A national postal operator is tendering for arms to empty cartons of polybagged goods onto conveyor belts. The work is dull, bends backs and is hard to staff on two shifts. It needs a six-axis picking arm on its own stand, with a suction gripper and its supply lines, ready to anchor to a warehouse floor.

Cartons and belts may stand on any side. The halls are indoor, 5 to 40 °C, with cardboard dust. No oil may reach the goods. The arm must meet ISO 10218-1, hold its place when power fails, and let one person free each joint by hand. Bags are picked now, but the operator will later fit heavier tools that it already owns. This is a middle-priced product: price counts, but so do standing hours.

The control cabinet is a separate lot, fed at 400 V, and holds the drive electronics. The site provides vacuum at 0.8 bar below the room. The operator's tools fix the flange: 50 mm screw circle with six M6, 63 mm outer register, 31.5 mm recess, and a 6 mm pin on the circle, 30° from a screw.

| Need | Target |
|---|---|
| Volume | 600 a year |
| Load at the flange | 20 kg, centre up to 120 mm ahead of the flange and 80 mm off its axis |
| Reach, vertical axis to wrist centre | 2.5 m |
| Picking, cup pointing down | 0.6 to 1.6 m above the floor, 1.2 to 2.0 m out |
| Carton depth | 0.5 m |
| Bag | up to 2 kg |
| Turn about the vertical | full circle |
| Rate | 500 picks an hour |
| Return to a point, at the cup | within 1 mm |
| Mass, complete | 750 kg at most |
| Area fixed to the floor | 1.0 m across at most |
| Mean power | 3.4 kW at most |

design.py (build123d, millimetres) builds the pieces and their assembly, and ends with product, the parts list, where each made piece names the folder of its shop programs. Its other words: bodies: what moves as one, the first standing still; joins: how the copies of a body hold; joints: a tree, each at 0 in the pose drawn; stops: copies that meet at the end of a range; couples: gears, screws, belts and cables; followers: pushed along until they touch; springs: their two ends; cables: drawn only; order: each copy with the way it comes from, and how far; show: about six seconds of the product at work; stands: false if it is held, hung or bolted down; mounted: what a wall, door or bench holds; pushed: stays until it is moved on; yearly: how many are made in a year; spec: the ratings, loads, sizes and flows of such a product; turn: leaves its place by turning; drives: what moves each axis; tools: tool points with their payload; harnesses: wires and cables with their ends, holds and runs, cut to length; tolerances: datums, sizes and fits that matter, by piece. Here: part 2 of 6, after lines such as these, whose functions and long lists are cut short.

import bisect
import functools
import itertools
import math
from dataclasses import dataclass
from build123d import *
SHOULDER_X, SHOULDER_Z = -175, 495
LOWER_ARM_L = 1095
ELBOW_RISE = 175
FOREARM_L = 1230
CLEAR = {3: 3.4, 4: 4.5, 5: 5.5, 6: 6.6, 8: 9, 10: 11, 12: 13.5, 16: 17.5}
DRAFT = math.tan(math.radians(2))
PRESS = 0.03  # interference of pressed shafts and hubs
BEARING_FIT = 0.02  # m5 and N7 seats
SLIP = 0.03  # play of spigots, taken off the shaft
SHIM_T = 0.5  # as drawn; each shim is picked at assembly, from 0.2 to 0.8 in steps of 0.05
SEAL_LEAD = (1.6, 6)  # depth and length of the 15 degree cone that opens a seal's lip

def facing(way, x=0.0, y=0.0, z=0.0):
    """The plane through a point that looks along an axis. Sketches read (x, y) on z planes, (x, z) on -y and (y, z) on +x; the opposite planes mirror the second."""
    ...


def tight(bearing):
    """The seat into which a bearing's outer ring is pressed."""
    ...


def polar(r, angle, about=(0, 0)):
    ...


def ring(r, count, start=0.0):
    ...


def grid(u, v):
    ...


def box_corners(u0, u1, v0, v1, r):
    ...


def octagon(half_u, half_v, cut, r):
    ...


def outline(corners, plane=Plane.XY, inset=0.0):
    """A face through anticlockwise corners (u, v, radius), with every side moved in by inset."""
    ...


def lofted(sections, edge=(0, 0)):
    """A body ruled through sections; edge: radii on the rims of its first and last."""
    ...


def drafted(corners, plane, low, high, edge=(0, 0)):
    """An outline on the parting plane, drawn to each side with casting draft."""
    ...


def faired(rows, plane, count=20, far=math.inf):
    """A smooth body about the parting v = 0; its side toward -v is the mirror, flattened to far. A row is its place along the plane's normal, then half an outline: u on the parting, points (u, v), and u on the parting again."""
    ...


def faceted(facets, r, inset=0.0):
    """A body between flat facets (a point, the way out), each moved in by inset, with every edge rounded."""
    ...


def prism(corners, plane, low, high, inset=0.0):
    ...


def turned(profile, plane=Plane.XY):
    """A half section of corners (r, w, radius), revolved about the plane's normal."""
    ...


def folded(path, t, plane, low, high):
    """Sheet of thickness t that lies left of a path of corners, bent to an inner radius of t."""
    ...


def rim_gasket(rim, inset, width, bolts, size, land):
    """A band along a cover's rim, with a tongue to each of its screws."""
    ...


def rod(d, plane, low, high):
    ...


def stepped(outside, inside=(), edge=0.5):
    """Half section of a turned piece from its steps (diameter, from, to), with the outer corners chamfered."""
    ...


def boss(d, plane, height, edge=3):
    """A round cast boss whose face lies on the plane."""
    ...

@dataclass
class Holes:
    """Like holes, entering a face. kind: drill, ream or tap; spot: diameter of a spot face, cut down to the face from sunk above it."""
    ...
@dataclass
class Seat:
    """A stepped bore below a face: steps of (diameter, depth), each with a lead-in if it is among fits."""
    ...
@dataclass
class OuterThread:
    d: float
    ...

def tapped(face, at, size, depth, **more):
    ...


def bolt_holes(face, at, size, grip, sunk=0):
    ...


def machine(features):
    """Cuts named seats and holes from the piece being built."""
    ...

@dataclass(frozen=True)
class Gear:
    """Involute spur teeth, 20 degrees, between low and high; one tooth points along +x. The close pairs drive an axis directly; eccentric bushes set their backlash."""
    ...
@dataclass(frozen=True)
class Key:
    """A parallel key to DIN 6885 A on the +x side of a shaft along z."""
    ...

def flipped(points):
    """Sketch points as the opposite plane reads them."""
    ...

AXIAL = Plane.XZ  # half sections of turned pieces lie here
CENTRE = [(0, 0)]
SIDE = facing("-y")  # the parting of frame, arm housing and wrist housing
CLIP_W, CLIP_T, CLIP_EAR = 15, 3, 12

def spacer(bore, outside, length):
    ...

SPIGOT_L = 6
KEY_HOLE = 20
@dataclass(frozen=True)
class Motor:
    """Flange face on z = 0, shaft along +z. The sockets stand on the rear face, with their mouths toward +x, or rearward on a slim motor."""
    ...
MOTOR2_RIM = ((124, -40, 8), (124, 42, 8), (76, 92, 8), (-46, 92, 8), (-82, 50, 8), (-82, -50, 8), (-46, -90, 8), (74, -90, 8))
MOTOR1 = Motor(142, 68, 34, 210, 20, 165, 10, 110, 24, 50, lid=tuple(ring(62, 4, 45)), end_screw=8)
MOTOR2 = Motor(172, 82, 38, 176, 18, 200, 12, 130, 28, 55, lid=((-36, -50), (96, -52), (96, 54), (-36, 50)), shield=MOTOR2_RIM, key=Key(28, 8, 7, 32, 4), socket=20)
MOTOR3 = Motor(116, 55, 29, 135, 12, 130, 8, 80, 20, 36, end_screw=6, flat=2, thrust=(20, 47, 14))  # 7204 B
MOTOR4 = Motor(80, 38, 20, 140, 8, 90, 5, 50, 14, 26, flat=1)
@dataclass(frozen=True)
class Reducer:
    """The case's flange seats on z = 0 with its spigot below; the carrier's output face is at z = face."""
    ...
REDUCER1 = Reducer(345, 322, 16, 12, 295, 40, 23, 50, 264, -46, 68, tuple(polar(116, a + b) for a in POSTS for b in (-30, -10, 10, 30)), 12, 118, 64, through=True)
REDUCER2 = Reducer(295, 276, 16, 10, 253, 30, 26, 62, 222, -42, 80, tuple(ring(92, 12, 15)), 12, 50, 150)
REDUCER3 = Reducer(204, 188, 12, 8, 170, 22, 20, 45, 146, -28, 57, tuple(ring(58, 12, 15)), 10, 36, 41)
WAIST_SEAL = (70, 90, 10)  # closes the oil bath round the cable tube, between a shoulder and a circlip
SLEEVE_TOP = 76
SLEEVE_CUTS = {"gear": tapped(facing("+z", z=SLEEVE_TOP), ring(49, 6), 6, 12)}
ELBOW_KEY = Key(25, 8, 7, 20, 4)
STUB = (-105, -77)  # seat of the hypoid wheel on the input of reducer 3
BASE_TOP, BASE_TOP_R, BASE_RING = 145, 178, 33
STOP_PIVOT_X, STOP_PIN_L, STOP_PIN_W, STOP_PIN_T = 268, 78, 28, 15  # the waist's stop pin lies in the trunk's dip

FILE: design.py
# ---------------------------------------------------------------- frame
BOWL_R, BOWL_FOOT_R, BOWL_LOW, BOWL_TOP = 182, 158, 188, 347
CARRIER1_Z = BASE_TOP + REDUCER1.face
SCREW_RING_Z, CEILING_Z, DECK_Z = 235, 249, 266  # over the waist gears
RING_R, RING_STEP_R, RING_FACE, RING_BACK = 181, 155, -26, 84
MOTOR2_Y, REDUCER2_Y = -24, 50
CENTRE_GEAR, WAIST_PINION = Gear(2.5, 80, -3, 21), Gear(2.5, 40, 0, 26)
MOTOR1_X, MOTOR1_Z = CENTRE_GEAR.apart(WAIST_PINION), 350
SHOULDER = (SHOULDER_X, SHOULDER_Z)
AXIS2 = facing("+y", SHOULDER_X, 0, SHOULDER_Z)
BOWL_ROWS = [  # z, then half an outline from the neck under the shoulder ring, round the bowl, to the back of the pinion case
    (BOWL_LOW, -BOWL_FOOT_R, *[polar(BOWL_FOOT_R, a) for a in (166, 150, 132, 112, 90, 68, 48, 32, 19, 9)], BOWL_FOOT_R),
    (201, -163, (-158, 39), (-141, 82), (-109, 121), (-61, 151), (0, 163), (61, 151), (109, 121), (141, 86), (172, 58), (200, 30), 209),
    (226, -172, (-166, 41), (-147, 85), (-114, 126), (-64, 158), (0, 170), (64, 158), (114, 126), (150, 90), (188, 66), (220, 36), 230),
    (248, -204, (-191, 44), (-160, 88), (-119, 130), (-66, 162), (0, 175), (66, 162), (117, 130), (154, 92), (194, 70), (227, 39), 238),
    (275, -251, (-228, 46), (-180, 92), (-126, 134), (-67, 167), (0, 180), (67, 167), (119, 133), (156, 92), (199, 73), (232, 43), 241),
    (303, -275, (-250, 46), (-194, 90), (-130, 132), (-68, 166), (0, BOWL_R), (66, 167), (116, 130), (156, 86), (203, 74), (232, 46), 239),
    (328, -290, (-264, 44), (-202, 82), (-134, 116), (-68, 144), (0, 157), (60, 143), (108, 108), (156, 79), (205, 74), (229, 48), 233),
    (352, -304, (-279, 40), (-212, 70), (-138, 94), (-68, 114), (0, 124), (56, 113), (104, 88), (156, 76), (206, 73), (226, 48), 228),
    (425, -338, (-316, 12), (-236, 30), (-146, 50), (-68, 64), (0, 70), (56, 70), (104, 70), (156, 70), (206, 68), (224, 46), 226),
]
WELL_ROWS = [  # the room inside it
    (DECK_Z + 3, -216, (-200, 42), (-163, 85), (-116, 123), (-62, 153), (0, 166), (62, 153), (110, 122), (146, 70), 156),
    (301, -256, (-234, 40), (-183, 81), (-122, 121), (-63, 153), (0, 167), (60, 153), (106, 119), (140, 66), 150),
    (336, -276, (-252, 34), (-196, 64), (-130, 92), (-64, 117), (0, 128), (52, 116), (96, 86), (128, 48), 138),
]
CRADLE_R, FRAME_WALL = 170, 13  # the neck cradles motor 2
CRADLE = [(SHOULDER_X - CRADLE_R, 520), (SHOULDER_X - CRADLE_R, SHOULDER_Z - CRADLE_R, CRADLE_R - 1), (SHOULDER_X + 35, SHOULDER_Z - CRADLE_R, CRADLE_R - 1), (-85, BOWL_TOP, 80), (300, BOWL_TOP), (300, 520)]
FRAME_WEB = [(-150, 252, 20), (74, 252, 10), (73, 490, 40), (27, 572, 40), (23, 686, 14), (-100, 690, 60), (-136, 708, 24), (-196, 708, 24), (-232, 676, 60), (-300, 612, 14), (-316, 424, 14), (-262, 330, 120), (-206, 272, 110)]
CABLE_TUNNEL = [(-80, DECK_Z, 10), (46, DECK_Z, 10), (46, 400, 16), (-15, 400, 16), (-80, 335, 16)]
WEB_POCKETS = [[(-226, 312, 4), (-196, 285, 12), (-94, 285, 8), (-94, 328, 8), (-172, 304, 150)], [(8, 590, 8), (8, 672, 8), (-92, 672, 8)], [(4, 416, 8), (58, 416, 8), (58, 486, 24), (12, 566, 8), (12, 490, 150)]]
STOP_FACE_Y = 113
FRAME_STOPS = [box_corners(48, 73, 340, 403, 8), [(-216, 240, 8), (-140, 240, 8), (-140, 275, 8), (-216, 270, 8)]]  # met by the dampers 1 degree past the range
WAIST_LUG = [(-208, 170, 4), (-180, 170, 4), (-179, 192, 4), (-156, 193), (-156, 244), (-176, 244), (-180, 218, 20), (-208, 192, 4)]  # meets the stop pin
RING_PLUGS = [polar(r, a, SHOULDER) for r, a in ((136, 6), (136, 86), (154, 270))]  # level, filler and drain
RING_BOSSES = [(43, 510), (-10, 642), (22, 432)]
RING_PAD = polar(168, 43, SHOULDER)
CASE_PLUGS = [(164, 324), (162, 279)]
BOWL_PLUG = (24, 241)
RING_BOSS_Y, CASE_BOSS_Y, BOWL_BOSS_Y = -37, -96, -179
WAIST_BUNDLE, ARM_BUNDLE, WRIST_BUNDLE = 25, 18, 13
GLAND_BORE, GLAND_Z, GLAND_T, GLAND_WALL = 12.5, 21, 4, 5
GLAND_PLATE, GLAND_SCREWS = (52, 2 * GLAND_Z), grid((-19, 19), (-13, 13))
HOOD_NOTCH = (16, GLAND_Z + 8)  # open to the rim, so that the cover goes on over the plugged lead
HOOD_POST = [(-6, -6, 5.5), (3, -6, 6), (7, -1.5, 4), (50, -1.5), (50, 1.5), (7, 1.5, 4), (3, 6, 6), (-6, 6, 5.5)]  # a slim post round each cover screw, webbed to the wall
HOOD_BOSS = [(-6, -6, 5.5), (6, -6, 6), (24, -3), (24, 3), (6, 6, 6), (-6, 6, 5.5)]  # a post close to the wall runs into it
WAIST_CLIP_Y = -WAIST_BUNDLE / 2 - CLIP_T
TROUGH = Plane((0, 0, DECK_Z), (1, 0, 0), (0, -DRAFT, 1))


def oil_ports(name, face, at, depth):
    """Ports for DIN 908 M12 x 1.5 plugs, spot-faced 1 below a cast boss."""
    return {name: tapped(face.offset(-1), at, 12, 14, pitch=1.5, spot=20, sunk=1), name + " way": Holes(face.offset(-1), at, 8, depth, through=True)}


FRAME_CUTS = {
    "carrier seat": Seat(facing("-z", z=BOWL_LOW), [(REDUCER1.body + 8, 15), (REDUCER1.carrier, CARRIER1_Z - BOWL_LOW)], (REDUCER1.carrier,)),
    "carrier screws": tapped(facing("-z", z=CARRIER1_Z), REDUCER1.out, REDUCER1.out_screw, SCREW_RING_Z - CARRIER1_Z, through=True),
    "tube seat": Seat(facing("-z", z=CEILING_Z), [(80, 1), (WAIST_SEAL[0], DECK_Z - CEILING_Z + 2)], (WAIST_SEAL[0],)),
    "motor 1 seat": Seat(facing("+z", MOTOR1_X, 0, MOTOR1_Z), [(MOTOR1.spigot, 16)], (MOTOR1.spigot,)),
    "motor 1 screws": tapped(facing("+z", MOTOR1_X, 0, MOTOR1_Z), MOTOR1.bolts.at, MOTOR1.screw, 18),
    "reducer seat": Seat(AXIS2.offset(REDUCER2_Y + 1), [(REDUCER2.outside + 5, 1), (REDUCER2.body, 34)], (REDUCER2.body,)),
    "reducer screws": tapped(AXIS2.offset(REDUCER2_Y), REDUCER2.pattern, REDUCER2.screw, 17),
    "motor 2 seat": Seat(facing("-y", SHOULDER_X, RING_FACE, SHOULDER_Z), [(232, MOTOR2_Y - RING_FACE), (MOTOR2.spigot, 21)], (MOTOR2.spigot,)),
    "motor 2 screws": tapped(facing("-y", SHOULDER_X, MOTOR2_Y, SHOULDER_Z), MOTOR2.bolts.at, MOTOR2.screw, 15),
    "equipment holes": tapped(facing("-y", y=RING_BOSS_Y), RING_BOSSES[:2], 12, 18),
    "oil hose clip": tapped(facing("-y", y=RING_BOSS_Y), RING_BOSSES[2:], 6, 12),
    "drain": Holes(facing("-y", y=-BOWL_R), [(BOWL_PLUG[0], 281)], 22, 24, through=True),
    "waist clip": tapped(facing("+y", y=WAIST_CLIP_Y), [(WAIST_BUNDLE / 2 + CLIP_EAR, -312)], 6, 12),
    "deck clip": tapped(TROUGH, [(-34, 135)], 6, 12),
    **oil_ports("ring plugs", facing("-y", y=RING_BOSS_Y), RING_PLUGS, 31),
    **oil_ports("case plugs", facing("-y", y=CASE_BOSS_Y), CASE_PLUGS, 43),
    **oil_ports("bowl plug", facing("-y", y=BOWL_BOSS_Y), [BOWL_PLUG], 31),
}


def motor_1_pad():
    return drafted(box_corners(81, 222, MOTOR1_Z - 20, MOTOR1_Z + 4.5, 0), SIDE, -70, 70) & prism(box_corners(80, 223, -71, 71, 22), Plane.XY, 0, SHOULDER_Z)


def cradle(more=0):
    """The room over the bowl, which opens with draft to both sides."""
    return lofted([outline(CRADLE, SIDE.offset(w), -abs(w) * DRAFT - more) for w in (-200, 0, 200)])


@functools.cache
def frame_bowl():
    whole = faired(BOWL_ROWS, Plane.XY) - cradle()
    with BuildPart() as bowl:
        add(whole.split(SIDE.offset(10)))
        fillet([e for e in bowl.faces().sort_by(Axis.Y)[0].edges() if e.center().Y < -20 and e.center().Z > DECK_Z], 10)
        add(whole.split(SIDE.offset(10), Keep.BOTTOM))
        add(prism([(RING_BACK - 6, DECK_Z + 14), (200, DECK_Z + 10), (200, SHOULDER_Z), (RING_BACK - 6, SHOULDER_Z)], facing("+x"), -360, 260), mode=Mode.SUBTRACT)  # low on the lower arm's side
        split(bisect_by=facing("-y", y=BOWL_R - 9))  # a flat to lie on while it is machined
    return bowl.part


@functools.cache
def frame_skin():
    with BuildPart() as skin:
        add(frame_bowl())
        add(drafted(FRAME_WEB, SIDE, -RING_BACK, 14, (5, 9)))
        add(turned([(0, RING_FACE), (RING_STEP_R - 12, RING_FACE, 4), (RING_STEP_R - 10, RING_FACE - 8, 3), (RING_STEP_R, RING_FACE - 8, 4), (RING_STEP_R + 2, RING_FACE + 7, 5), (RING_R - 1, RING_FACE + 9, 12), (RING_R, 0), (RING_R - 3, RING_BACK + 1, 4), (0, RING_BACK + 1)], AXIS2))
        add(drafted(box_corners(-363, -338, 468, 490, 5), SIDE, -68, 24, (3, 3)))  # pad for the zero mark
        add(boss(18, facing("-y", RING_PAD[0], RING_FACE - 4, RING_PAD[1]), 22))
        add(motor_1_pad().split(facing("-z", z=MOTOR1_Z)))
        add(drafted([(216, 226, 8), (274, 238, 16), (330, 304, 6), (262, 316, 30), (216, 346, 5)], SIDE, -40, 12, (4, 4)))  # rear lug
        for x, z in RING_PLUGS + RING_BOSSES:
            add(boss(30 if z > BOWL_TOP else 42, facing("-y", x, RING_BOSS_Y, z), 28))
        for x, z in CASE_PLUGS:
            add(boss(32, facing("-y", x, CASE_BOSS_Y, z), 28))
        add(boss(44, facing("-y", BOWL_PLUG[0], BOWL_BOSS_Y, BOWL_PLUG[1]), 30))
        add(drafted(WAIST_LUG, SIDE, -STOP_PIN_W / 2, STOP_PIN_W / 2))
        for corners in FRAME_STOPS:
            add(drafted(corners, SIDE, -STOP_FACE_Y, 3, (3, 0)))
        add([drafted(corners, SIDE.offset(-RING_BACK - 2), 0, RING_BACK) for corners in WEB_POCKETS], mode=Mode.SUBTRACT)
    return skin.part


@functools.cache
def frame_rooms():
    pinion_axis = facing("+z", MOTOR1_X)
    with BuildPart() as gears:
        revolve(outline([(0, 205), (106, 205), (106, SCREW_RING_Z, 3), (154, SCREW_RING_Z, 6), (154, CEILING_Z + 4, 6), (70, CEILING_Z + 4, 6), (60, CEILING_Z, 6), (0, CEILING_Z)], AXIAL))
        add(turned([(0, CARRIER1_Z - 1), (60, CARRIER1_Z - 1, 4), (60, MOTOR1_Z - 15, 4), (0, MOTOR1_Z - 15)], pinion_axis))
        add(rod(110, pinion_axis, 205, CARRIER1_Z) & rod(REDUCER1.carrier - 10, Plane.XY, 205, CARRIER1_Z))
    with BuildPart() as well:
        add(faired(WELL_ROWS, Plane.XY, 7))
        add(prism([(-280, -200), (200, -200), (200, -78), (74, -78, 12), (72, -30, 8), (-280, -14)], Plane.XY, 200, BOWL_TOP - 16), mode=Mode.INTERSECT)
        add(cradle(FRAME_WALL), mode=Mode.SUBTRACT)
        add(drafted(CABLE_TUNNEL, SIDE, -BOWL_R - 25, 98, (0, 6)))
        add(prism(box_corners(12, 60, 300, 324, 6), SIDE, -WAIST_CLIP_Y, 22 - WAIST_CLIP_Y), mode=Mode.SUBTRACT)  # lug for the harness clip
    shoulder = turned([(0, -6), (82, -6, 3), (84, 4, 3), (115, 4, 3), (117, -6, 3), (164, -6, 8), (164, 18, 8), (120, 18), (120, REDUCER2_Y + 1), (165, REDUCER2_Y + 1, 6), (166, RING_BACK + 6), (0, RING_BACK + 6)], AXIS2)
    return [gears.part, well.part, shoulder]


def make_frame():
    with BuildPart() as frame:
        add(frame_skin())
        add(frame_rooms(), mode=Mode.SUBTRACT)
        machine(FRAME_CUTS)
    return frame.part


CABLE_BORE, CABLE_TUBE_END = 62, 94
CABLE_TUBE_STEPS = [(WAIST_SEAL[0], CABLE_TUBE_END, CEILING_Z - 3), (76, CEILING_Z - 3, CEILING_Z + 1), (WAIST_SEAL[0] - 3 * SLIP, CEILING_Z + 1, DECK_Z)]
CABLE_TUBE_LEAD = [(WAIST_SEAL[0] / 2 - SEAL_LEAD[0], CABLE_TUBE_END), (WAIST_SEAL[0] / 2, CABLE_TUBE_END + SEAL_LEAD[1])]
CABLE_TUBE = CABLE_TUBE_LEAD + stepped(CABLE_TUBE_STEPS, [(CABLE_BORE, CABLE_TUBE_END, DECK_Z)], 1)[2:]
CENTRE_GEAR_SECTION = stepped([(CENTRE_GEAR.tip, CENTRE_GEAR.low, CENTRE_GEAR.high)], [(REDUCER1.core, CENTRE_GEAR.low, 0), (80, 0, 12), (160, 12, CENTRE_GEAR.high)])
CENTRE_GEAR_CUTS = {"screws": bolt_holes(facing("+z", z=12), SLEEVE_CUTS["gear"].at, 6, 12)}
PINION1_Z = BASE_TOP + SLEEVE_TOP + CENTRE_GEAR.low - 1
PINION1_SEAT = MOTOR1_Z - MOTOR1.reach - PINION1_Z
PINION1_TOP, PINION1_SCREW = PINION1_SEAT + 38, 9
WAIST_PINION_SECTION = stepped([(WAIST_PINION.tip, 0, WAIST_PINION.high), (42, WAIST_PINION.high, PINION1_TOP)], [(18, 0, PINION1_SCREW), (CLEAR[8], PINION1_SCREW, PINION1_SEAT), (MOTOR1.shaft - PRESS, PINION1_SEAT, PINION1_TOP)])


def make_cable_tube():
    with BuildPart() as tube:
        revolve(outline(CABLE_TUBE, AXIAL))
    return tube.part


def make_centre_gear():
    with BuildPart() as gear:
        revolve(outline(CENTRE_GEAR_SECTION, AXIAL))
        add(CENTRE_GEAR.gaps(), mode=Mode.SUBTRACT)
        machine(CENTRE_GEAR_CUTS)
    return gear.part


def make_waist_pinion():
    with BuildPart() as pinion:
        revolve(outline(WAIST_PINION_SECTION, AXIAL))
        add(WAIST_PINION.gaps(), mode=Mode.SUBTRACT)
    return pinion.part


@dataclass(frozen=True)
class Hood:
    """A motor's end cover over its plugs: rim on z = 0, crown below it, cable gland toward +x."""

    motor: Motor
    rim: tuple
    crown: tuple
    depth: float
    wall: float = 4

    @property
    def side(self):
        lean = self.rim[0][0] - self.crown[0][0]
        return Plane((self.rim[0][0] - lean * GLAND_Z / self.depth, 0, -GLAND_Z), (0, 1, 0), (self.depth, 0, -lean))

    @property
    def cuts(self):
        return {"screws": bolt_holes(facing("-z", z=3 - self.depth), flipped(self.motor.lid), 5, self.depth - 3, 3), "gland": tapped(self.side, GLAND_SCREWS, 4, GLAND_WALL + 0.5, through=True)}

    def skin(self):
        return lofted([outline(self.crown, Plane.XY.offset(-self.depth)), outline(self.rim)], (3, 0))

    def room(self):
        with BuildPart() as room:
            add(lofted([outline(self.crown, Plane.XY.offset(self.wall - self.depth), self.wall), outline(self.rim, inset=self.wall)], (2, 0)))
            split(bisect_by=self.side.offset(-GLAND_WALL), keep=Keep.BOTTOM)
            for x, y in self.motor.lid:
                post = HOOD_BOSS if outline(self.rim).outer_wire().distance_to((x, y, 0)) < 4 * self.wall else HOOD_POST
                add(lofted([outline(post, Plane((x, y, z), (x, y, 0), (0, 0, 1)), z * DRAFT / 2) for z in (-self.depth, 1)]), mode=Mode.SUBTRACT)
        return room.part


HOOD1 = Hood(MOTOR1, tuple(octagon(70, 70, 35, 8)), tuple(octagon(68, 68, 34, 8)), 50)
HOOD2 = Hood(MOTOR2, MOTOR2_RIM, ((122, -39, 8), (122, 41, 8), (75, 90, 8), (-27, 90, 8), (-47, 59, 8), (-47, -56, 8), (-25, -87, 8), (72, -87, 8)), 60)


def motor_cover(hood):
    with BuildPart() as cover:
        add(hood.skin())
        add(hood.room(), mode=Mode.SUBTRACT)
        with BuildSketch(), Locations((hood.rim[0][0], 0)):
            Rectangle(4 * hood.wall, HOOD_NOTCH[0])
        extrude(amount=-HOOD_NOTCH[1], mode=Mode.SUBTRACT)
        machine(hood.cuts)
    return cover.part


def make_cable_gland():
    with BuildPart() as gland:
        with BuildSketch():
            RectangleRounded(*GLAND_PLATE, 4)
            with Locations(GLAND_SCREWS):
                Circle(CLEAR[4] / 2, mode=Mode.SUBTRACT)
        extrude(amount=GLAND_T)
        revolve(outline([(0, 0), (12, 0), (11, 14, 2), (0, 14)], AXIAL))
        Hole(GLAND_BORE / 2)
    return gland.part


def make_key_hole_cap():
    with BuildPart() as cap:
        revolve(outline(stepped([(KEY_HOLE + 0.3, 0, 4)], [(KEY_HOLE - 4, 0, 2.5), (0, 2.5, 4)]), AXIAL))
    return cap.part


def make_motor_1_gasket():
    return rim_gasket(HOOD1.rim, 0, HOOD1.wall + 2, MOTOR1.lid, 5, 11)


def make_motor_2_gasket():
    return rim_gasket(HOOD2.rim, 0, HOOD2.wall + 2, MOTOR2.lid, 5, 8)


def make_motor_1_cover():
    return motor_cover(HOOD1)


def make_motor_2_cover():
    return motor_cover(HOOD2)


# ---------------------------------------------------------------- lower arm
ARM_IN, ARM_PARTING, ARM_OUT = 116, 176, 238
ARM_HALF, ARM_FLAT = (146, 111), (82, 67)  # half widths at shoulder and elbow: over all, and of the flat face
ARM_WALL = 12
HUB_OUT, HUB_WALL, HUB_COVER_T = 246, 17, 5
OVALS, OVAL_W, OVAL_L = (507, 758), 62, 88
REDUCER3_Y = 67
DAMPER_H, DAMPER_PIN_D, DAMPER_SUNK, DAMPER_BOSS = 17, 28, 10, (50, 32)  # each damper sits on a steel pin that is let into a boss
DAMPER_RIM, DAMPER_SCREW = (32, DAMPER_H - 3, DAMPER_H), 4.5
DAMPER_PIN_SECTION = stepped([(DAMPER_PIN_D - SLIP, -DAMPER_SUNK, DAMPER_RIM[1]), DAMPER_RIM], [(CLEAR[12], -DAMPER_SUNK, DAMPER_SCREW), (19, DAMPER_SCREW, DAMPER_H)])
GATE_PAD = -163  # where the runner is milled off
DAMPER_RIB, EDGE_PAD = box_corners(-133, 133, 267, 282, 5), box_corners(-144, -120, 345, 395, 6)
CLAMP_SCREWS = grid((-24, 24), (0,))

@dataclass(frozen=True)
class Hub:
    """One end of the lower arm, with its two dampers at a radius and a spread from the arm's middle line."""

    z: float
    r: float
    inner: float
    seat: float
    plate: float
    reducer: Reducer
    damper_d: float
    damper_r: float
    spread: float

    @property
    def axis(self):
        return facing("+y", z=self.z)

    @property
    def dampers(self):
        return [polar(self.damper_r, (-90 if self.z else 90) + a, (0, self.z)) for a in (-self.spread, self.spread)]

    @property
    def cuts(self):
        g = self.reducer
        return {
            "seat": Seat(facing("-y", 0, self.inner, self.z), [(g.body + 8, self.seat - self.inner - 8), (g.carrier, self.seat - self.inner)], (g.carrier,)),
            "screws": bolt_holes(self.axis.offset(self.seat + self.plate - 2), g.out, g.out_screw, self.plate - 2, 2),
            "cover": tapped(self.axis.offset(HUB_OUT), ring(self.r - 10, 6, 0), 5, 12),
            "dampers": tapped(facing("-y", y=ARM_IN + DAMPER_SUNK), self.dampers, 12, DAMPER_BOSS[1] - DAMPER_SUNK, through=True),
        } | {k: Seat(facing("-y", x, ARM_IN, z), [(DAMPER_PIN_D, DAMPER_SUNK)], (DAMPER_PIN_D,)) for k, (x, z) in enumerate(self.dampers)}

    @property
    def cover_cuts(self):
        top = facing("+z", z=HUB_COVER_T)
        return {"rim": bolt_holes(top, [p for p in self.cuts["cover"].at if p[0] > 0], 5, HUB_COVER_T), "cable": Holes(top, CENTRE, 32, HUB_COVER_T, through=True), "clamp": tapped(top, CLAMP_SCREWS[1:], 5, HUB_COVER_T, through=True)}


HUBS = (Hub(0, 160, 90, REDUCER2_Y + REDUCER2.face, 26, REDUCER2, 60, 262, 14), Hub(LOWER_ARM_L, 117, 101, REDUCER3_Y + REDUCER3.face, 22, REDUCER3, 50, 146, 22))
ARM_CUTS = {
    "harness clips": tapped(facing("-y", y=ARM_OUT - ARM_WALL), [(12, z) for z in OVALS], 6, ARM_WALL, through=True),
    "equipment hole": tapped(facing("-y", y=ARM_IN), [(-43, 395)], 6, ARM_WALL, through=True),
    "earth screw": tapped(facing("-y", y=ARM_OUT - ARM_WALL), [(14, OVALS[1] - 28)], 6, ARM_WALL, through=True),
    "hose clips": tapped(facing("+y", y=ARM_OUT), grid((-22,), (-360, -830)), 6, ARM_WALL, through=True),
    "conduit clips": tapped(facing("+y", y=ARM_OUT), grid((14,), (-360, -830)), 6, ARM_WALL, through=True),
}


def arm_section(z, inset=0.0):
    half, flat = (a + (b - a) * z / LOWER_ARM_L for a, b in (ARM_HALF, ARM_FLAT))
    side = [(flat, ARM_IN, 16), (half - 1, ARM_IN + 32, 16), (half, ARM_PARTING, 0), (half - 1, ARM_OUT - 32, 16), (flat, ARM_OUT, 16)]
    return outline(side + [(-x, y, r) for x, y, r in side[::-1]], facing("+z", z=z), inset)


def oval(z, more=0):
    w, h = OVAL_W / 2 + more, OVAL_L / 2 + more
    return box_corners(-w, w, z - h, z + h, 27 + more)


@functools.cache
def lower_arm_skin():
    with BuildPart() as skin:
        loft([arm_section(0), arm_section(LOWER_ARM_L)], ruled=True)
        for hub in HUBS:
            add(turned([(0, hub.inner), (hub.r - 3, hub.inner, 5), (hub.r, ARM_PARTING), (hub.r - 2.5, HUB_OUT, 2), (0, HUB_OUT)], hub.axis))
        add(drafted(box_corners(-24, 24, GATE_PAD - 5, -150, 0), SIDE.offset(-ARM_PARTING), -16, 0))
        add(drafted(DAMPER_RIB, SIDE.offset(-ARM_PARTING), 0, ARM_PARTING - ARM_IN - 2, (0, 2)))
        add(drafted(EDGE_PAD, SIDE.offset(-ARM_PARTING), -16, 16, (2, 2)))
        split(bisect_by=facing("+z", z=GATE_PAD))
    return skin.part


@functools.cache
def lower_arm_room():
    with BuildPart() as room:
        loft([arm_section(60, ARM_WALL), arm_section(LOWER_ARM_L - 40, ARM_WALL)], ruled=True)
        for hub in HUBS:
            add(rod(2 * hub.r - 7, hub.axis, 0, HUB_OUT), mode=Mode.SUBTRACT)
            add([boss(DAMPER_BOSS[0], facing("+y", x, ARM_IN + DAMPER_BOSS[1], z), DAMPER_BOSS[1]) for x, z in hub.dampers], mode=Mode.SUBTRACT)
        add(prism(box_corners(-45, 45, 168, 220, 20), Plane.XY, 100, LOWER_ARM_L - 70))  # cable way through both hubs
        for hub in HUBS:
            floor, r = hub.seat + hub.plate, hub.r - HUB_WALL
            add(turned([(0, floor), (r - 3, floor, 10), (r, HUB_OUT + 5), (0, HUB_OUT + 5)], hub.axis))
        for z in OVALS:
            add(prism(oval(z), SIDE, -ARM_IN - 20, 5 - ARM_IN))
    return room.part


def make_lower_arm():
    with BuildPart() as arm:
        add(lower_arm_skin())
        add(lower_arm_room(), mode=Mode.SUBTRACT)
        for hub in HUBS:
            machine(hub.cuts)
        machine(ARM_CUTS)
    return arm.part


def hub_cover(hub):  # one of two halves, which close round the laid harness
    with BuildPart() as cover:
        with BuildSketch():
            Circle(hub.r - 3)
            split(bisect_by=facing("+x", 0.4))
        extrude(amount=HUB_COVER_T)
        machine(hub.cover_cuts)
    return cover.part


def make_shoulder_hub_cover():
    return hub_cover(HUBS[0])


def make_elbow_hub_cover():
    return hub_cover(HUBS[1])


def make_damper(hub):
    with BuildPart() as damper:
        revolve(outline([(DAMPER_PIN_D / 2, 0), (hub.damper_d / 2, 0), (hub.damper_d / 2, DAMPER_H, 4), (DAMPER_PIN_D / 2, DAMPER_H)], AXIAL))
        add(rod(DAMPER_RIM[0], Plane.XY, *DAMPER_RIM[1:]), mode=Mode.SUBTRACT)
    return damper.part


def make_damper_pin():
    with BuildPart() as pin:
        revolve(outline(DAMPER_PIN_SECTION, AXIAL))
    return pin.part


def make_harness_clamp():
    with BuildPart() as clamp:
        revolve(outline([(ARM_BUNDLE / 2, 0, 2), (32, 0), (32, 5), (17, 5, 1), (16, 16, 2), (ARM_BUNDLE / 2, 16, 2)], AXIAL))
        with Locations(CLAMP_SCREWS):
            Hole(CLEAR[5] / 2)
    return clamp.part


# ---------------------------------------------------------------- eccentric bushes of the last gear pair of axes 4, 5 and 6
ECCENTRIC, BUSH_SWING = 0.4, 15  # a bush's swing each way moves its pinion 0.1 toward the wheel or away; both bushes of a shaft are set alike


@dataclass(frozen=True)
class Bush:
    """The flange seats on z = 0 with the barrel below it; the bearing's seat lies toward +y, square to the line of the gears' centres."""

    barrel: float
    length: float
    flange: float
    t: float
    lip: float
    screw_r: float
    bearing: tuple

    @property
    def section(self):
        return stepped([(self.barrel - 0.01, -self.length, 0), (self.flange, 0, self.t)], [(self.lip, -self.length, self.t)], 0.3)

    @property
    def screws(self):
        return ring(self.screw_r, 2, 90)

    def seat(self, face, d):
        """Takes the bearing and its shim."""
        return Seat(face, [(d, self.bearing[2] + SHIM_T)], (d,))

    def slots(self):
        with BuildSketch() as sketch:
            for a in (90, 270):
                with BuildLine(mode=Mode.PRIVATE):
                    middle = CenterArc((0, 0), self.screw_r, a - BUSH_SWING, 2 * BUSH_SWING)
                SlotArc(middle, CLEAR[5])
        return sketch.sketch


SMALL_BEARING, CROSS_BEARING = (12, 28, 8), (30, 55, 9)  # 6001, 16006
BUSH, CROSS_BUSH = Bush(34, 8, 58, 2.5, 24, 23, SMALL_BEARING), Bush(62, 11, 86, 3, 49, 37, CROSS_BEARING)
BUSH_CUTS = {"bearing": BUSH.seat(facing("+z", 0, ECCENTRIC, BUSH.t), SMALL_BEARING[1])}
CROSS_BUSH_CUTS = {"bearing": CROSS_BUSH.seat(facing("-z", 0, ECCENTRIC, -CROSS_BUSH.length), tight(CROSS_BEARING))}
EAR_W, EAR_RELIEF = 32, 0.2  # the cross bush's flange is cut back to two ears, clear of the wheel


def bush_seat(face):
    return Seat(face, [(BUSH.barrel, BUSH.length + 0.5)], (BUSH.barrel,))


def make_eccentric_bush():
    with BuildPart() as bush:
        revolve(outline(BUSH.section, AXIAL))
        extrude(BUSH.slots(), BUSH.t, dir=(0, 0, 1), mode=Mode.SUBTRACT)
        machine(BUSH_CUTS)
    return bush.part


def make_cross_bush():
    with BuildPart() as bush:
        revolve(outline(CROSS_BUSH.section, AXIAL))
        with BuildSketch(Plane.XY.offset(-EAR_RELIEF)):
            Circle(CROSS_BUSH.flange)
            Rectangle(EAR_W, 3 * CROSS_BUSH.flange, mode=Mode.SUBTRACT)
        extrude(amount=CROSS_BUSH.t + EAR_RELIEF, mode=Mode.SUBTRACT)
        extrude(CROSS_BUSH.slots(), CROSS_BUSH.t, dir=(0, 0, 1), mode=Mode.SUBTRACT)
        machine(CROSS_BUSH_CUTS)
    return bush.part


# ---------------------------------------------------------------- roll and elbow drives
AXIS4 = facing("+x", z=ELBOW_RISE)
NOSE_X = -318
ROLL_WHEEL, ROLL_IDLER = Gear(1.25, 108, -76, -56, close=True), Gear(1.25, 17, -77, -55, close=True)
IDLER_WHEEL, ROLL_PINION = Gear(0.7, 151, -26, -16), Gear(0.7, 17, -27, -15)
IDLER_AT = (0, ELBOW_RISE + ROLL_WHEEL.apart(ROLL_IDLER))
IDLER_BUSH_AT, IDLER_BUSH_SCREWS = (ECCENTRIC, IDLER_AT[1]), ring(BUSH.screw_r, 2)
MOTOR4_ANGLE = 140
MOTOR4_AT = polar(IDLER_WHEEL.apart(ROLL_PINION), MOTOR4_ANGLE, IDLER_AT)
FRONT_BEARING, FRONT_BEARING_X = (60, 95, 23), -262  # 32012, and the shoulder behind its cup
REAR_BEARING, REAR_BEARING_X = (55, 90, 23), -105  # 32011
PRELOAD_RING = (REAR_BEARING[0] + 0.1, 64, 5)  # the rear cone slides up to it; it is ground to give 2 kN of preload before the wheel goes on
PRELOAD_X = REAR_BEARING_X - PRELOAD_RING[2]
NOSE_SEAL, TAIL_SEAL = (100, 120, 12), (45, 62, 8)
GEAR_FLOOR, GEAR_GASKET_T, GEAR_COVER_T = -80, 0.5, 24  # the cover is measured with its gasket
WHEEL_HUB = (REAR_BEARING_X + REAR_BEARING[2], -52)
ROLL_KEY, IDLER_KEY = Key(52, 8, 7, 25, 4), Key(14, 5, 5, 12, 3)  # the roll wheel's press fit carries its torque; a low key spares the hollow journal
ROLL_KEY_AT = sum(WHEEL_HUB) / 2 - 1
JOURNAL_FACE, JOURNAL_FLANGE, JOURNAL_PILOT, JOURNAL_BORE = NOSE_X - 2, 20, 60, 36
JOURNAL_THREAD = (50, 1.5, -50, -39)  # for a KM10 nut
TAIL_TRACK_END, TAIL_END, TAIL_D = GEAR_COVER_T + 1, GEAR_COVER_T + 17, TAIL_SEAL[0] - 2 * SEAL_LEAD[0]
LINER_D, LINER_WALL, LINER_X = 35, 2.5, (-815, 45)  # keeps the harness off the journal's bore and the forearm's cast inside
JOURNAL_STEPS = [
    (JOURNAL_PILOT - SLIP, JOURNAL_FACE - 5, JOURNAL_FACE),
    (NOSE_SEAL[0], JOURNAL_FACE, JOURNAL_FACE + JOURNAL_FLANGE),
    (68, JOURNAL_FACE + JOURNAL_FLANGE, FRONT_BEARING_X - FRONT_BEARING[2]),
    (FRONT_BEARING[0] + BEARING_FIT, FRONT_BEARING_X - FRONT_BEARING[2], FRONT_BEARING_X + 2),
    (59, FRONT_BEARING_X + 2, PRELOAD_X),
    (REAR_BEARING[0], PRELOAD_X, WHEEL_HUB[0] - 2),
    (ROLL_KEY.shaft + PRESS, WHEEL_HUB[0] - 2, WHEEL_HUB[1] - 2),
    (JOURNAL_THREAD[0], WHEEL_HUB[1] - 2, JOURNAL_THREAD[3]),
    (TAIL_SEAL[0], JOURNAL_THREAD[3], TAIL_TRACK_END),
    (TAIL_D, TAIL_TRACK_END + SEAL_LEAD[1], TAIL_END),
]
JOURNAL_SECTION = stepped(JOURNAL_STEPS, [(JOURNAL_BORE, JOURNAL_FACE - 5, TAIL_END)], 1)
JOURNAL_RELIEF = (47.5, WHEEL_HUB[1] - 2, JOURNAL_THREAD[2])
JOURNAL_CUTS = {"screws": bolt_holes(facing("+z", z=JOURNAL_FACE + JOURNAL_FLANGE), ring(41.5, 8, 22.5), 8, JOURNAL_FLANGE)}
LINER_SCREWS = {a: tapped(Plane((*polar(TAIL_D / 2, a), TAIL_END - 5), z_dir=(*polar(1, a), 0)), CENTRE, 4, 3.5, through=True) for a in (0, 120, 240)}
JOURNAL_THREADS = {"nut": OuterThread(*JOURNAL_THREAD)}
ROLL_WHEEL_SECTION = stepped([(72, WHEEL_HUB[0], ROLL_WHEEL.low), (ROLL_WHEEL.tip, ROLL_WHEEL.low, ROLL_WHEEL.high), (72, ROLL_WHEEL.high, WHEEL_HUB[1])], [(ROLL_KEY.shaft, *WHEEL_HUB)])
ROLL_WHEEL_CUTS = {"puller": tapped(facing("+z", z=ROLL_WHEEL.high), ring(50, 2, 90), 8, ROLL_WHEEL.high - ROLL_WHEEL.low, through=True)}
IDLER_HUB, IDLER_RACE = (IDLER_WHEEL.low, -8), GEAR_GASKET_T - BUSH.t
IDLER_END = IDLER_RACE + SMALL_BEARING[2] - 0.5
IDLER_SHAFT_STEPS = [(12, GEAR_FLOOR - 8, GEAR_FLOOR), (16, GEAR_FLOOR, ROLL_IDLER.low), (ROLL_IDLER.tip, ROLL_IDLER.low, ROLL_IDLER.high), (17.5, ROLL_IDLER.high, IDLER_HUB[0]), (IDLER_KEY.shaft + BEARING_FIT, *IDLER_HUB), (13.2, IDLER_HUB[1], IDLER_RACE), (12, IDLER_RACE, IDLER_END)]
IDLER_SHAFT_SECTION = stepped(IDLER_SHAFT_STEPS, edge=0.3)
IDLER_WHEEL_SECTION = stepped([(IDLER_WHEEL.tip, IDLER_WHEEL.low, IDLER_WHEEL.high), (30, IDLER_WHEEL.high, IDLER_HUB[1])], [(IDLER_KEY.shaft, *IDLER_HUB)])
ROLL_PINION_NECK, ROLL_PINION_BORE = (10, ROLL_PINION.high, -5), (MOTOR4.shaft + SLIP, GEAR_COVER_T - MOTOR4.reach, GEAR_COVER_T - 8)
ROLL_PINION_SECTION = stepped([(ROLL_PINION.tip, ROLL_PINION.low, ROLL_PINION.high), ROLL_PINION_NECK, (22, ROLL_PINION_NECK[2], ROLL_PINION_BORE[2])], [(0, ROLL_PINION.low, ROLL_PINION_BORE[1]), ROLL_PINION_BORE], 0.2)
ROLL_PINION_CUTS = {"set screws": tapped(facing("+x", 11), grid((0,), (3, 11)), 4, 5, through=True)}
MOTOR3_AT, MOTOR3_X = (-66, 30), 72
ELBOW_HYPOID = 3.4  # 34 and 10 teeth
ELBOW_PINION_D, ELBOW_PINION_END, ELBOW_PINION_SEAT = 32, 56, 49  # its end, and the seat of its screw, from the motor's flange


def make_journal():
    with BuildPart() as journal:
        revolve(outline(JOURNAL_SECTION, AXIAL))
        revolve(outline(box_corners(JOURNAL_RELIEF[0] / 2, 30, *JOURNAL_RELIEF[1:], 0), AXIAL), mode=Mode.SUBTRACT)
        add(ROLL_KEY.solid(ROLL_KEY_AT), mode=Mode.SUBTRACT)
        machine(JOURNAL_CUTS | LINER_SCREWS)
    return journal.part


def make_preload_ring():
    return spacer(*PRELOAD_RING)


def make_harness_liner():  # both mouths are rounded with a deburring tool, which isn't drawn
    return spacer(LINER_D - 2 * LINER_WALL, LINER_D, LINER_X[1] - LINER_X[0])


def make_roll_wheel():
    with BuildPart() as wheel:
        revolve(outline(ROLL_WHEEL_SECTION, AXIAL))
        add(ROLL_WHEEL.gaps(), mode=Mode.SUBTRACT)
        add(ROLL_KEY.way(*WHEEL_HUB), mode=Mode.SUBTRACT)
        machine(ROLL_WHEEL_CUTS)
    return wheel.part


def make_idler_shaft():
    with BuildPart() as shaft:
        revolve(outline(IDLER_SHAFT_SECTION, AXIAL))
        revolve(outline([(0, IDLER_END - 3), (3 * math.tan(math.radians(30)), IDLER_END), (0, IDLER_END)], AXIAL), mode=Mode.SUBTRACT)  # centre hole
        add(ROLL_IDLER.gaps(), mode=Mode.SUBTRACT)
        add(IDLER_KEY.solid(sum(IDLER_HUB) / 2), mode=Mode.SUBTRACT)
    return shaft.part


def make_idler_wheel():
    with BuildPart() as wheel:
        revolve(outline(IDLER_WHEEL_SECTION, AXIAL))
        add(IDLER_WHEEL.gaps(), mode=Mode.SUBTRACT)
        add(IDLER_KEY.way(*IDLER_HUB), mode=Mode.SUBTRACT)
    return wheel.part


def make_roll_pinion():
    with BuildPart() as pinion:
        revolve(outline(ROLL_PINION_SECTION, AXIAL))
        add(ROLL_PINION.gaps(), mode=Mode.SUBTRACT)
        machine(ROLL_PINION_CUTS)
    return pinion.part


def make_elbow_hypoid_wheel():  # drawn without teeth
    face = MOTOR3_AT[0] + 16.3 - REDUCER3_Y
    with BuildPart() as wheel:
        revolve(outline([(12.5, STUB[0]), (30, STUB[0]), (34, face), (50, face), (50, face + 16), (22, face + 24), (22, STUB[1] - SHIM_T), (12.5, STUB[1] - SHIM_T, 0.5)], AXIAL))
        add(ELBOW_KEY.way(*STUB), mode=Mode.SUBTRACT)
    return wheel.part


def make_elbow_hypoid_pinion():  # drawn without teeth, 0.3 off the wheel's face
    bore, start = MOTOR3.shaft + SLIP, SPIGOT_L + 1
    bores = [(bore, start, MOTOR3.reach), (CLEAR[6], MOTOR3.reach, ELBOW_PINION_SEAT), (11, ELBOW_PINION_SEAT, ELBOW_PINION_END)]
    with BuildPart() as pinion:
        revolve(outline(stepped([(ELBOW_PINION_D, start, ELBOW_PINION_END)], bores), AXIAL))
        add(prism(box_corners(bore / 2 - MOTOR3.flat, bore / 2 + 0.2, -0.35 * bore, 0.35 * bore, 0), Plane.XY, start + 2, MOTOR3.reach))
    return pinion.part


# ---------------------------------------------------------------- arm housing and rear cover
HOUSING_BACK = 97  # side toward the lower arm
BARREL = [(0, -68), (64, -68, 10), (66, -6, 5), (92, -6, 10), (113, 60, 60), (112, HOUSING_BACK + 1, 2), (0, HOUSING_BACK + 1)]  # round reducer 3 and its hypoid wheel
JOINT_SLANT = 30  # the rear cover comes off backward and away from the lower arm
COVER_JOINT = Plane((0, -130, 0), (*polar(1, 90 - JOINT_SLANT), 0), (*polar(1, -JOINT_SLANT), 0))
HOUSING_TOP, HOUSING_WALL, SHELL_EDGE = 384, 7, 12
FLANK, BELLY, TAIL = ((0, -133, 204), (0, -20, 1)), ((0, -150, -73), (2, -2, -10)), ((131, 0, -80), (4, 0, -10))  # facets that run on from the housing over the cover
SHELL_FACETS = [
    FLANK, BELLY, TAIL,
    ((0, 0, HOUSING_TOP), (0, 0, 1)),
    ((0, HOUSING_BACK, 0), (0, 1, 0)),
    ((-24, -147, -69), (-7, -8, 0)),  # cheek
    ((-45, -125, -60), (-16, -3, -11)),  # chin
    ((-22, -147, -78), (-9, -3, -18)),
    ((-90, 0, 0), (-1, 0, 0)),
    ((-40, 0, HOUSING_TOP), (-2, 0, 1)),
    ((-46, HOUSING_BACK, 0), (-1, 1, 0)),
]
INLET_FACETS = [((0, -122, 0), (0, -1, 0)), ((-106, -122, 0), (-9, -6, 1)), ((-129, -75, 0), (-10, 1, 1)), ((-66, -122, 35), (-3, -1, 10)), ((-80, -122, -42), (-1, -2, -20)), ((-114, 0, -46), (-10, 3, -7)), ((0, 80, 0), (0, 1, 0)), ((-20, 0, 0), (1, 0, 0))]
CREST_FACETS = [  # the crest over the nose
    *[facet for side in (-1, 1) for facet in (((0, 80 * side, 246), (0, 12 * side, 1)), ((-142, 80 * side, 246), (-8, 12 * side, 1)), ((-204, 0, 250), (-30, side, 5)), ((0, 0, 372), (-3, side, 30)))],
    ((-30, 0, 0), (1, 0, 0)),
    ((0, 0, 180), (0, 0, -1)),
]
NECK_ROWS = [  # x, then half an outline (z, half width) from the underside to the top: the round nose flares over the roll gears into the shell
    *[(x, ELBOW_RISE - r, *[polar(r, 180 - 18 * k, (ELBOW_RISE, 0)) for k in range(1, 10)], ELBOW_RISE + r) for x, r in ((NOSE_X, 70), (-288, 76), (-205, 86))],
    (-150, 83, (88, 29), (101, 54), (122, 74), (148, 86), (177, 90), (208, 85), (238, 72), (262, 53), (278, 28), 284),
    (-112, 72, (77, 31), (91, 58), (116, 79), (150, 91), (192, 96), (238, 95), (284, 87), (318, 68), (336, 36), 340),
    (-76, 48, (53, 33), (70, 63), (102, 87), (148, 105), (204, 114), (260, 113), (312, 107), (348, 86), (363, 45), 366),
    (-40, 20, (25, 35), (45, 68), (86, 96), (146, 121), (214, 130), (276, 128), (334, 123), (370, 102), (380, 52), 382),
]
NOSE_RIB, NOSE_RIB_FACE = [(-290, 144, 7), (-188, 144, 12), (-190, 234, 7), (-206, 234, 7), (-204, 160, 16), (-290, 160, 7)], Plane((0, -112, 0), (10, -1, 0), (-1, -10, 0))
SIDE_RECESS, SIDE_RECESS_FLOOR = box_corners(-164, -108, 208, 400, 14), Plane((0, -97, 0), (1, 0, 0), (0, -12, 1))
BULKHEAD = [(-40, 84, 20), (-20, 84, 8), (-20, 40), (120, 40), (120, 339), (-91, 339, 10), (-91, 135, 60)]  # carries the gear cover
GEAR_ROOM = [(-71, 104, 70), (71, 104, 70), (71, 311, 62), (-71, 311, 28)]
GEAR_COVER = [(-87, 88, 86), (87, 88, 86), (87, 334, 66), (-87, 334, 10)]
GEAR_COVER_SCREWS = [polar(79, a, (0, ELBOW_RISE)) for a in (0, 180, 240, 300)] + [(79, 255), (32, 321), (-79, 238)]
GEAR_COVER_DOWELS = [(79, 215), (-79, 206)]
COVER_SCREWS, SCALLOP_WAYS = [(17, 352), (10, 229), (4, 126), (-2, -34), (249, 325), (249, 112), (249, -30)], (180, 180, 180, 180, 0, 0, 0)  # on the joint, and the side to which each one's channel opens
COVER_SEAT, COVER_WALL, GASKET_T = 8, 4.5, 2
HOUSING_STOPS = [polar(HUBS[1].damper_r, a) for a in (131, 154)]  # met by the dampers 2 degrees past the range
HOUSING_PLUGS = {"level plug": (-72, -115, 136), "drain plug": (-155, -67, 126)}  # filled with the forearm pointing down, so that both gear stages dip when it is level
CABLE_INLET, CABLE_INLET_D, GROMMET_X = (-92, -14), 34, -132
TOP_PAD, NOSE_PAD = 388, 88
HOUSING_REAR = facing("+x")
IDLER_BUSH_FACE, COVER_BUSH_FACE = facing("+x", GEAR_FLOOR - BUSH.t, *IDLER_BUSH_AT), facing("-z", *IDLER_BUSH_AT, GEAR_GASKET_T)
HOUSING_CUTS = {
    "nose": Seat(facing("-x", NOSE_X, 0, ELBOW_RISE), [(NOSE_SEAL[1], 14), (108, 34), (tight(FRONT_BEARING), FRONT_BEARING_X - NOSE_X), (84, 70)], (NOSE_SEAL[1], tight(FRONT_BEARING))),
    "rear bearing": Seat(AXIS4.offset(GEAR_FLOOR), [(tight(REAR_BEARING), GEAR_FLOOR - REAR_BEARING_X), (80, 39)], (tight(REAR_BEARING),)),
    "bush recess": Seat(facing("+x", GEAR_FLOOR, *IDLER_BUSH_AT), [(BUSH.flange + 2, BUSH.t)]),
    "idler bush": bush_seat(IDLER_BUSH_FACE),
    "bush screws": tapped(IDLER_BUSH_FACE, IDLER_BUSH_SCREWS, 5, 8.5),
    "gear cover screws": tapped(HOUSING_REAR, GEAR_COVER_SCREWS, 6, 16),
    "dowels": Holes(HOUSING_REAR, GEAR_COVER_DOWELS, 6, 10, "ream"),
    "cover screws": tapped(COVER_JOINT, COVER_SCREWS, 5, 13),
    "inner clip": tapped(HOUSING_REAR, [(-92, 100)], 6, 12),
    "motor seat": Seat(facing("+x", MOTOR3_X, *MOTOR3_AT), [(MOTOR3.spigot, 8), (42, 20)], (MOTOR3.spigot,)),
    "motor screws": tapped(facing("+x", MOTOR3_X, *MOTOR3_AT), MOTOR3.bolts.at, MOTOR3.screw, 19, through=True),
    "reducer seat": Seat(facing("+y", y=HOUSING_BACK + 1), [(REDUCER3.outside + 4, HOUSING_BACK + 1 - REDUCER3_Y), (REDUCER3.body, 55)], (REDUCER3.body,)),
    "reducer screws": tapped(facing("+y", y=REDUCER3_Y), REDUCER3.pattern, REDUCER3.screw, 17),
    "hose bracket": tapped(facing("+z", z=TOP_PAD), grid((-22,), (-16, 16)), 6, 14),
    "nose clip": tapped(facing("-z", z=NOSE_PAD), [(-244, 0)], 6, 11),
    "flank hole": tapped(Plane((-24, -130, 264), (1, 0, 0), FLANK[1]), CENTRE, 8, 12),
}
for name, (x, y, z) in HOUSING_PLUGS.items():
    HOUSING_CUTS |= oil_ports(name, facing("-y", y=y), [(x, z)], -y - 40)
ELBOW_PORT_R = 114
ELBOW_PORTS = {name: Plane((x, 25, z), z_dir=(x, 0, z)) for name, a in (("elbow fill", 345), ("elbow drain", 270)) for x, z in [polar(ELBOW_PORT_R, a)]}  # on the barrel
for name, port in ELBOW_PORTS.items():
    HOUSING_CUTS |= {name: tapped(port, CENTRE, 10, 12, pitch=1), f"{name} way": Holes(port, CENTRE, 7, 36, through=True)}
GEAR_COVER_OUT = facing("+z", z=GEAR_COVER_T)
CABLE_BRACKET_SCREWS = grid((-14, 14), (124,))
GEAR_COVER_CUTS = {
    "screws": bolt_holes(GEAR_COVER_OUT, GEAR_COVER_SCREWS, 6, GEAR_COVER_T),
    "dowels": Holes(GEAR_COVER_OUT, GEAR_COVER_DOWELS, 6, GEAR_COVER_T, "ream", True),
    "seal": Seat(facing("+z", 0, ELBOW_RISE, GEAR_COVER_T), [(TAIL_SEAL[1], TAIL_SEAL[2] + 0.5), (50, GEAR_COVER_T + 0.5)], (TAIL_SEAL[1],)),
    "motor seat": Seat(facing("+z", *MOTOR4_AT, GEAR_COVER_T), [(MOTOR4.spigot, 8), (26, GEAR_COVER_T + 0.5)], (MOTOR4.spigot,)),
    "motor screws": tapped(facing("+z", *MOTOR4_AT, GEAR_COVER_T), MOTOR4.bolts.at, MOTOR4.screw, 10),
    "bracket screws": tapped(GEAR_COVER_OUT, CABLE_BRACKET_SCREWS, 5, 10),
    "idler bush": bush_seat(COVER_BUSH_FACE),
    "bush screws": tapped(COVER_BUSH_FACE, IDLER_BUSH_SCREWS, 5, 8.5),
}
CABLE_BRACKET_T, CABLE_BRACKET_W = 3, (-30, 24)
CABLE_SHELF = ELBOW_RISE - WRIST_BUNDLE / 2 - CLIP_T
CABLE_BRACKET_PATH = [(110, CABLE_SHELF), (76, CABLE_SHELF), (54, 146), (GEAR_COVER_T, 146), (GEAR_COVER_T, 112)]
CABLE_BRACKET_CUTS = {"foot": bolt_holes(facing("+x", GEAR_COVER_T + CABLE_BRACKET_T), CABLE_BRACKET_SCREWS, 5, CABLE_BRACKET_T), "clip": bolt_holes(facing("+z", z=CABLE_SHELF), [(96, WRIST_BUNDLE / 2 + CLIP_EAR)], 6, CABLE_BRACKET_T)}
HOSE_PLATE, HOSE_PLATE_T = [(-38, -30, 8), (160, -30, 8), (160, 92, 8), (20, 92, 8), (-38, 30, 8)], 6
HOSE_PLATE_CUTS = {"foot": bolt_holes(facing("+z", z=HOSE_PLATE_T), HOUSING_CUTS["hose bracket"].at, 6, HOSE_PLATE_T), "clips": tapped(facing("+z", z=HOSE_PLATE_T), [(146, -8), (26, 74)], 6, HOSE_PLATE_T, through=True)}


def scallops(more, low, high):
    """The channels in which the rear cover's screws lie; wider by more, the bosses round them."""
    return [lofted([outline([(-r, -r, r - 0.5), (40, -r - 4), (40, r + 4), (-r, r, r - 0.5)], Plane(COVER_JOINT.location * Pos(*at, w) * Rot(0, 0, way))) for w in (low, high) for r in [7 + more + w * DRAFT]]) for at, way in zip(COVER_SCREWS, SCALLOP_WAYS)]


@functools.cache
def elbow_gear_case():
    with BuildPart() as case:
        add(turned(BARREL, facing("+y").rotated((0, -135, 0))))
        add(rod(180, AXIS4, 0, 120), mode=Mode.SUBTRACT)  # scooped for the gear cover
        add(turned([(0, -5), (31, -5), (31, 40, 8), (50, 57), (0, 57)], facing("+x", 0, *MOTOR3_AT)))  # neck and pad of motor 3
        add(prism(box_corners(-57, 57, -57, 57, 10), facing("+x", 0, *MOTOR3_AT), MOTOR3_X - 16, MOTOR3_X))
        add([boss(24, port, 24, 2) for port in ELBOW_PORTS.values()])
    return case.part


@functools.cache
def housing_skin():
    level, drain = (facing("-y", *at) for at in HOUSING_PLUGS.values())
    with BuildPart() as skin:
        add(faired(NECK_ROWS, Plane((0, 0, 0), (0, 0, 1), (1, 0, 0)), far=HOUSING_BACK - 3))
        add(faceted(CREST_FACETS, 14))
        add(lofted([outline(SIDE_RECESS, SIDE_RECESS_FLOOR.offset(out), -0.5 * out) for out in (0, 40)], (4, 0)), mode=Mode.SUBTRACT)
        add(faceted(SHELL_FACETS, SHELL_EDGE).split(COVER_JOINT, Keep.BOTTOM))
        add(faceted(INLET_FACETS, SHELL_EDGE))
        add(elbow_gear_case())
        add(lofted([outline(NOSE_RIB, NOSE_RIB_FACE.offset(-under), -0.3 * under) for under in (40, 0)], (0, 4)))
        add(boss(CABLE_INLET_D + 12, facing("-x", GROMMET_X, *CABLE_INLET), 28, 2))
        add(turned([(0, -34), (36, -34), (19, 0, 6), (0, 0)], level))
        add(turned([(0, 0), (14, 0, 2), (22, 30), (0, 30)], drain), mode=Mode.SUBTRACT)
        for z in (150, 194):  # pads for the zero mark
            add(boss(20, facing("-y", -303, -78, z), 40))
        for x, z in HOUSING_STOPS:  # each stop is a horn that grows out of the neck
            add(lofted([Face(Wire.make_circle(r, facing("+y", *at))) for at, r in (((-88, -10, z + 26), 23), ((x, 70, z), 20), ((x, STOP_FACE_Y, z), 18))], (0, 3)))
        one, other = (Vector(x, 0, z) for x, z in HOUSING_STOPS)  # a rib props each stop on the other
        add(drafted(box_corners(0, (other - one).length, -12, 12, 0), Plane(one, other - one, (0, 1, 0)), 56, HOUSING_BACK - 1))
        add(prism(box_corners(-36, -8, -28, 28, 6), Plane.XY, TOP_PAD - 20, TOP_PAD))
        add(boss(24, facing("-z", *HOUSING_CUTS["nose clip"].at[0], NOSE_PAD), 14, 1))
    return skin.part


@functools.cache
def housing_rooms():
    with BuildPart() as roll:
        add(lofted([outline(GEAR_ROOM, facing("+x", x)) for x in (GEAR_FLOOR, 8)], (4, 0)))
        add(turned([(0, -256), (36, -256), (36, -250), (66, -250, 8), (78, -160, 20), (70, -118, 8), (36, -118), (36, -70), (0, -70)], AXIS4))
        add(faceted([*CREST_FACETS, ((GEAR_FLOOR - 6, 0, 0), (1, 0, 0))], 18, 12))
        add(boss(32, facing("+y", *HOUSING_PLUGS["drain plug"]).offset(20), 34), mode=Mode.SUBTRACT)
    with BuildPart() as elbow:
        add(turned([(0, -56), (55, -56, 4), (57, 8, 6), (79, 10, 8), (79, 50), (0, 50)], facing("+y")))
        add(rod(40, facing("+x", 0, *MOTOR3_AT), 8, 54))
    with BuildPart() as bay:  # round the motors and the harness
        add(faceted(SHELL_FACETS, SHELL_EDGE, HOUSING_WALL).split(COVER_JOINT.offset(10), Keep.BOTTOM))
        add(faceted([*INLET_FACETS, ((0, 0, 0), (0, 1, 0))], SHELL_EDGE, HOUSING_WALL + 1))
        add(rod(CABLE_INLET_D, facing("+x", 0, *CABLE_INLET), -136, -90))
        add(prism(BULKHEAD, HOUSING_REAR, -140, 0), mode=Mode.SUBTRACT)
        add(prism(box_corners(-104, -50, 88, 116, 8), HOUSING_REAR, -20, 0), mode=Mode.SUBTRACT)  # lug for the harness clip
        add(prism([(-140, 121), (-56, 121, 6), (-56, 152, 6), (-62, 160, 6), (-62, 400), (-140, 400)], SIDE, 0, 150), mode=Mode.SUBTRACT)  # round the level plug
        add(prism(box_corners(-86, -22, 322, 343, 8), SIDE, -62, 64))  # over the roll gears
        add(prism([(-140, -140), (84, -140), (84, 0), (0, 60), (-140, 60)], SIDE, -120, 2), mode=Mode.SUBTRACT)  # round the barrel
        add(elbow_gear_case(), mode=Mode.SUBTRACT)
        add(scallops(COVER_WALL - 1, -22, 12), mode=Mode.SUBTRACT)
        add(prism(box_corners(-90, -6, -30, 30, 6), Plane.XY, TOP_PAD - 24, TOP_PAD), mode=Mode.SUBTRACT)
        add(rod(20, HOUSING_CUTS["flank hole"].face, -45, 0), mode=Mode.SUBTRACT)
    return [roll.part, elbow.part, bay.part]


def make_arm_housing():
    with BuildPart() as housing:
        add(housing_skin())
        add(housing_rooms(), mode=Mode.SUBTRACT)
        machine(HOUSING_CUTS)
    return housing.part


def make_gear_cover():
    with BuildPart() as cover:
        extrude(outline(GEAR_COVER, Plane.XY.offset(GEAR_GASKET_T)), GEAR_COVER_T - GEAR_GASKET_T)
        machine(GEAR_COVER_CUTS)
    return cover.part


def make_gear_gasket():
    with BuildPart() as gasket:
        with BuildSketch():
            add(outline(GEAR_COVER))
            add(outline(GEAR_ROOM), mode=Mode.SUBTRACT)
            with Locations(GEAR_COVER_SCREWS + GEAR_COVER_DOWELS):
                Circle(CLEAR[6] / 2, mode=Mode.SUBTRACT)
        extrude(amount=GEAR_GASKET_T)
    return gasket.part


def make_grommet():
    with BuildPart() as grommet:
        revolve(outline(stepped([(CABLE_INLET_D + 1.6, -12, 0), (CABLE_INLET_D + 6, 0, 3)], [(ARM_BUNDLE, -12, 3)], 1), AXIAL))
    return grommet.part

def make_cable_bracket():
    with BuildPart() as bracket:
        add(folded(CABLE_BRACKET_PATH, CABLE_BRACKET_T, SIDE, *CABLE_BRACKET_W))
        machine(CABLE_BRACKET_CUTS)
    return bracket.part


def make_hose_plate():
    with BuildPart() as plate:
        extrude(outline(HOSE_PLATE), HOSE_PLATE_T)
        machine(HOSE_PLATE_CUTS)
    return plate.part


HEEL = ((215, -175, 10), (10, -4, -5))
COVER_FACETS = [
    FLANK, BELLY, TAIL, HEEL,
    ((0, -130, HOUSING_TOP), (*polar(DRAFT, -JOINT_SLANT), 1)),
    ((131, HOUSING_BACK, 0), (*polar(1, 88 - JOINT_SLANT), 0)),
    ((202, -125, 378), (10, -2, 4)),
    ((259, -135, 166), (20, -4, 1)),
]
BULGE_FACETS = [  # over motor 3
    BELLY, HEEL,
    ((0, -165, 204), FLANK[1]),
    ((4, -133, 204), (-11, -21, 1)),  # rises from the joint
    ((4, -133, 206), (3, -8, 13)),  # its top falls toward the back
    ((214, -169, 122), (10, -6, 9)),
    ((232, -172, 70), (10, -4, 0)),
    ((0, -147, -71), (2, -12, -10)),
    ((0, -100, 0), (0, 1, 0)),
    ((-10, 0, 0), (-1, 0, 0)),
]
COVER_CUTS = {"screws": bolt_holes(facing("+z", z=COVER_SEAT), COVER_SCREWS, 5, COVER_SEAT)}
ON_JOINT = COVER_JOINT.location.inverse()  # cover and gasket are drawn with the joint on z = 0


@functools.cache
def cover_body(inset=0):
    """The cover's skin down to the joint; inset by the wall, the room under it."""
    with BuildPart() as body:
        add(faceted([*COVER_FACETS, (COVER_JOINT.offset(-30).origin, -COVER_JOINT.z_dir)], SHELL_EDGE, inset))
        add(faceted(BULGE_FACETS, 7, inset))
        add(scallops(inset, -10 if inset else COVER_SEAT, 200), mode=Mode.SUBTRACT)
        split(bisect_by=COVER_JOINT)
    return ON_JOINT * body.part


def make_rear_cover():
    with BuildPart() as cover:
        add(cover_body())
        add(cover_body(COVER_WALL), mode=Mode.SUBTRACT)
        split(bisect_by=Plane.XY.offset(GASKET_T))
        machine(COVER_CUTS)
    return cover.part


def make_cover_gasket():
    with BuildPart() as gasket:
        for inset, mode in ((0, Mode.ADD), (HOUSING_WALL - 1, Mode.SUBTRACT)):
            extrude(cover_body(inset).faces().sort_by(Axis.Z)[0], GASKET_T, dir=(0, 0, 1), mode=mode)
        machine(COVER_CUTS)
    return gasket.part


# ---------------------------------------------------------------- forearm
WRIST_FACE = 128
FOREARM_END = FOREARM_L + JOURNAL_FACE
FOREARM_WALL = 7
MOUTH_WALL, MOUTH_L = 12, 12  # a lip inside the mouth, on which the flanks of the wrist housing close it
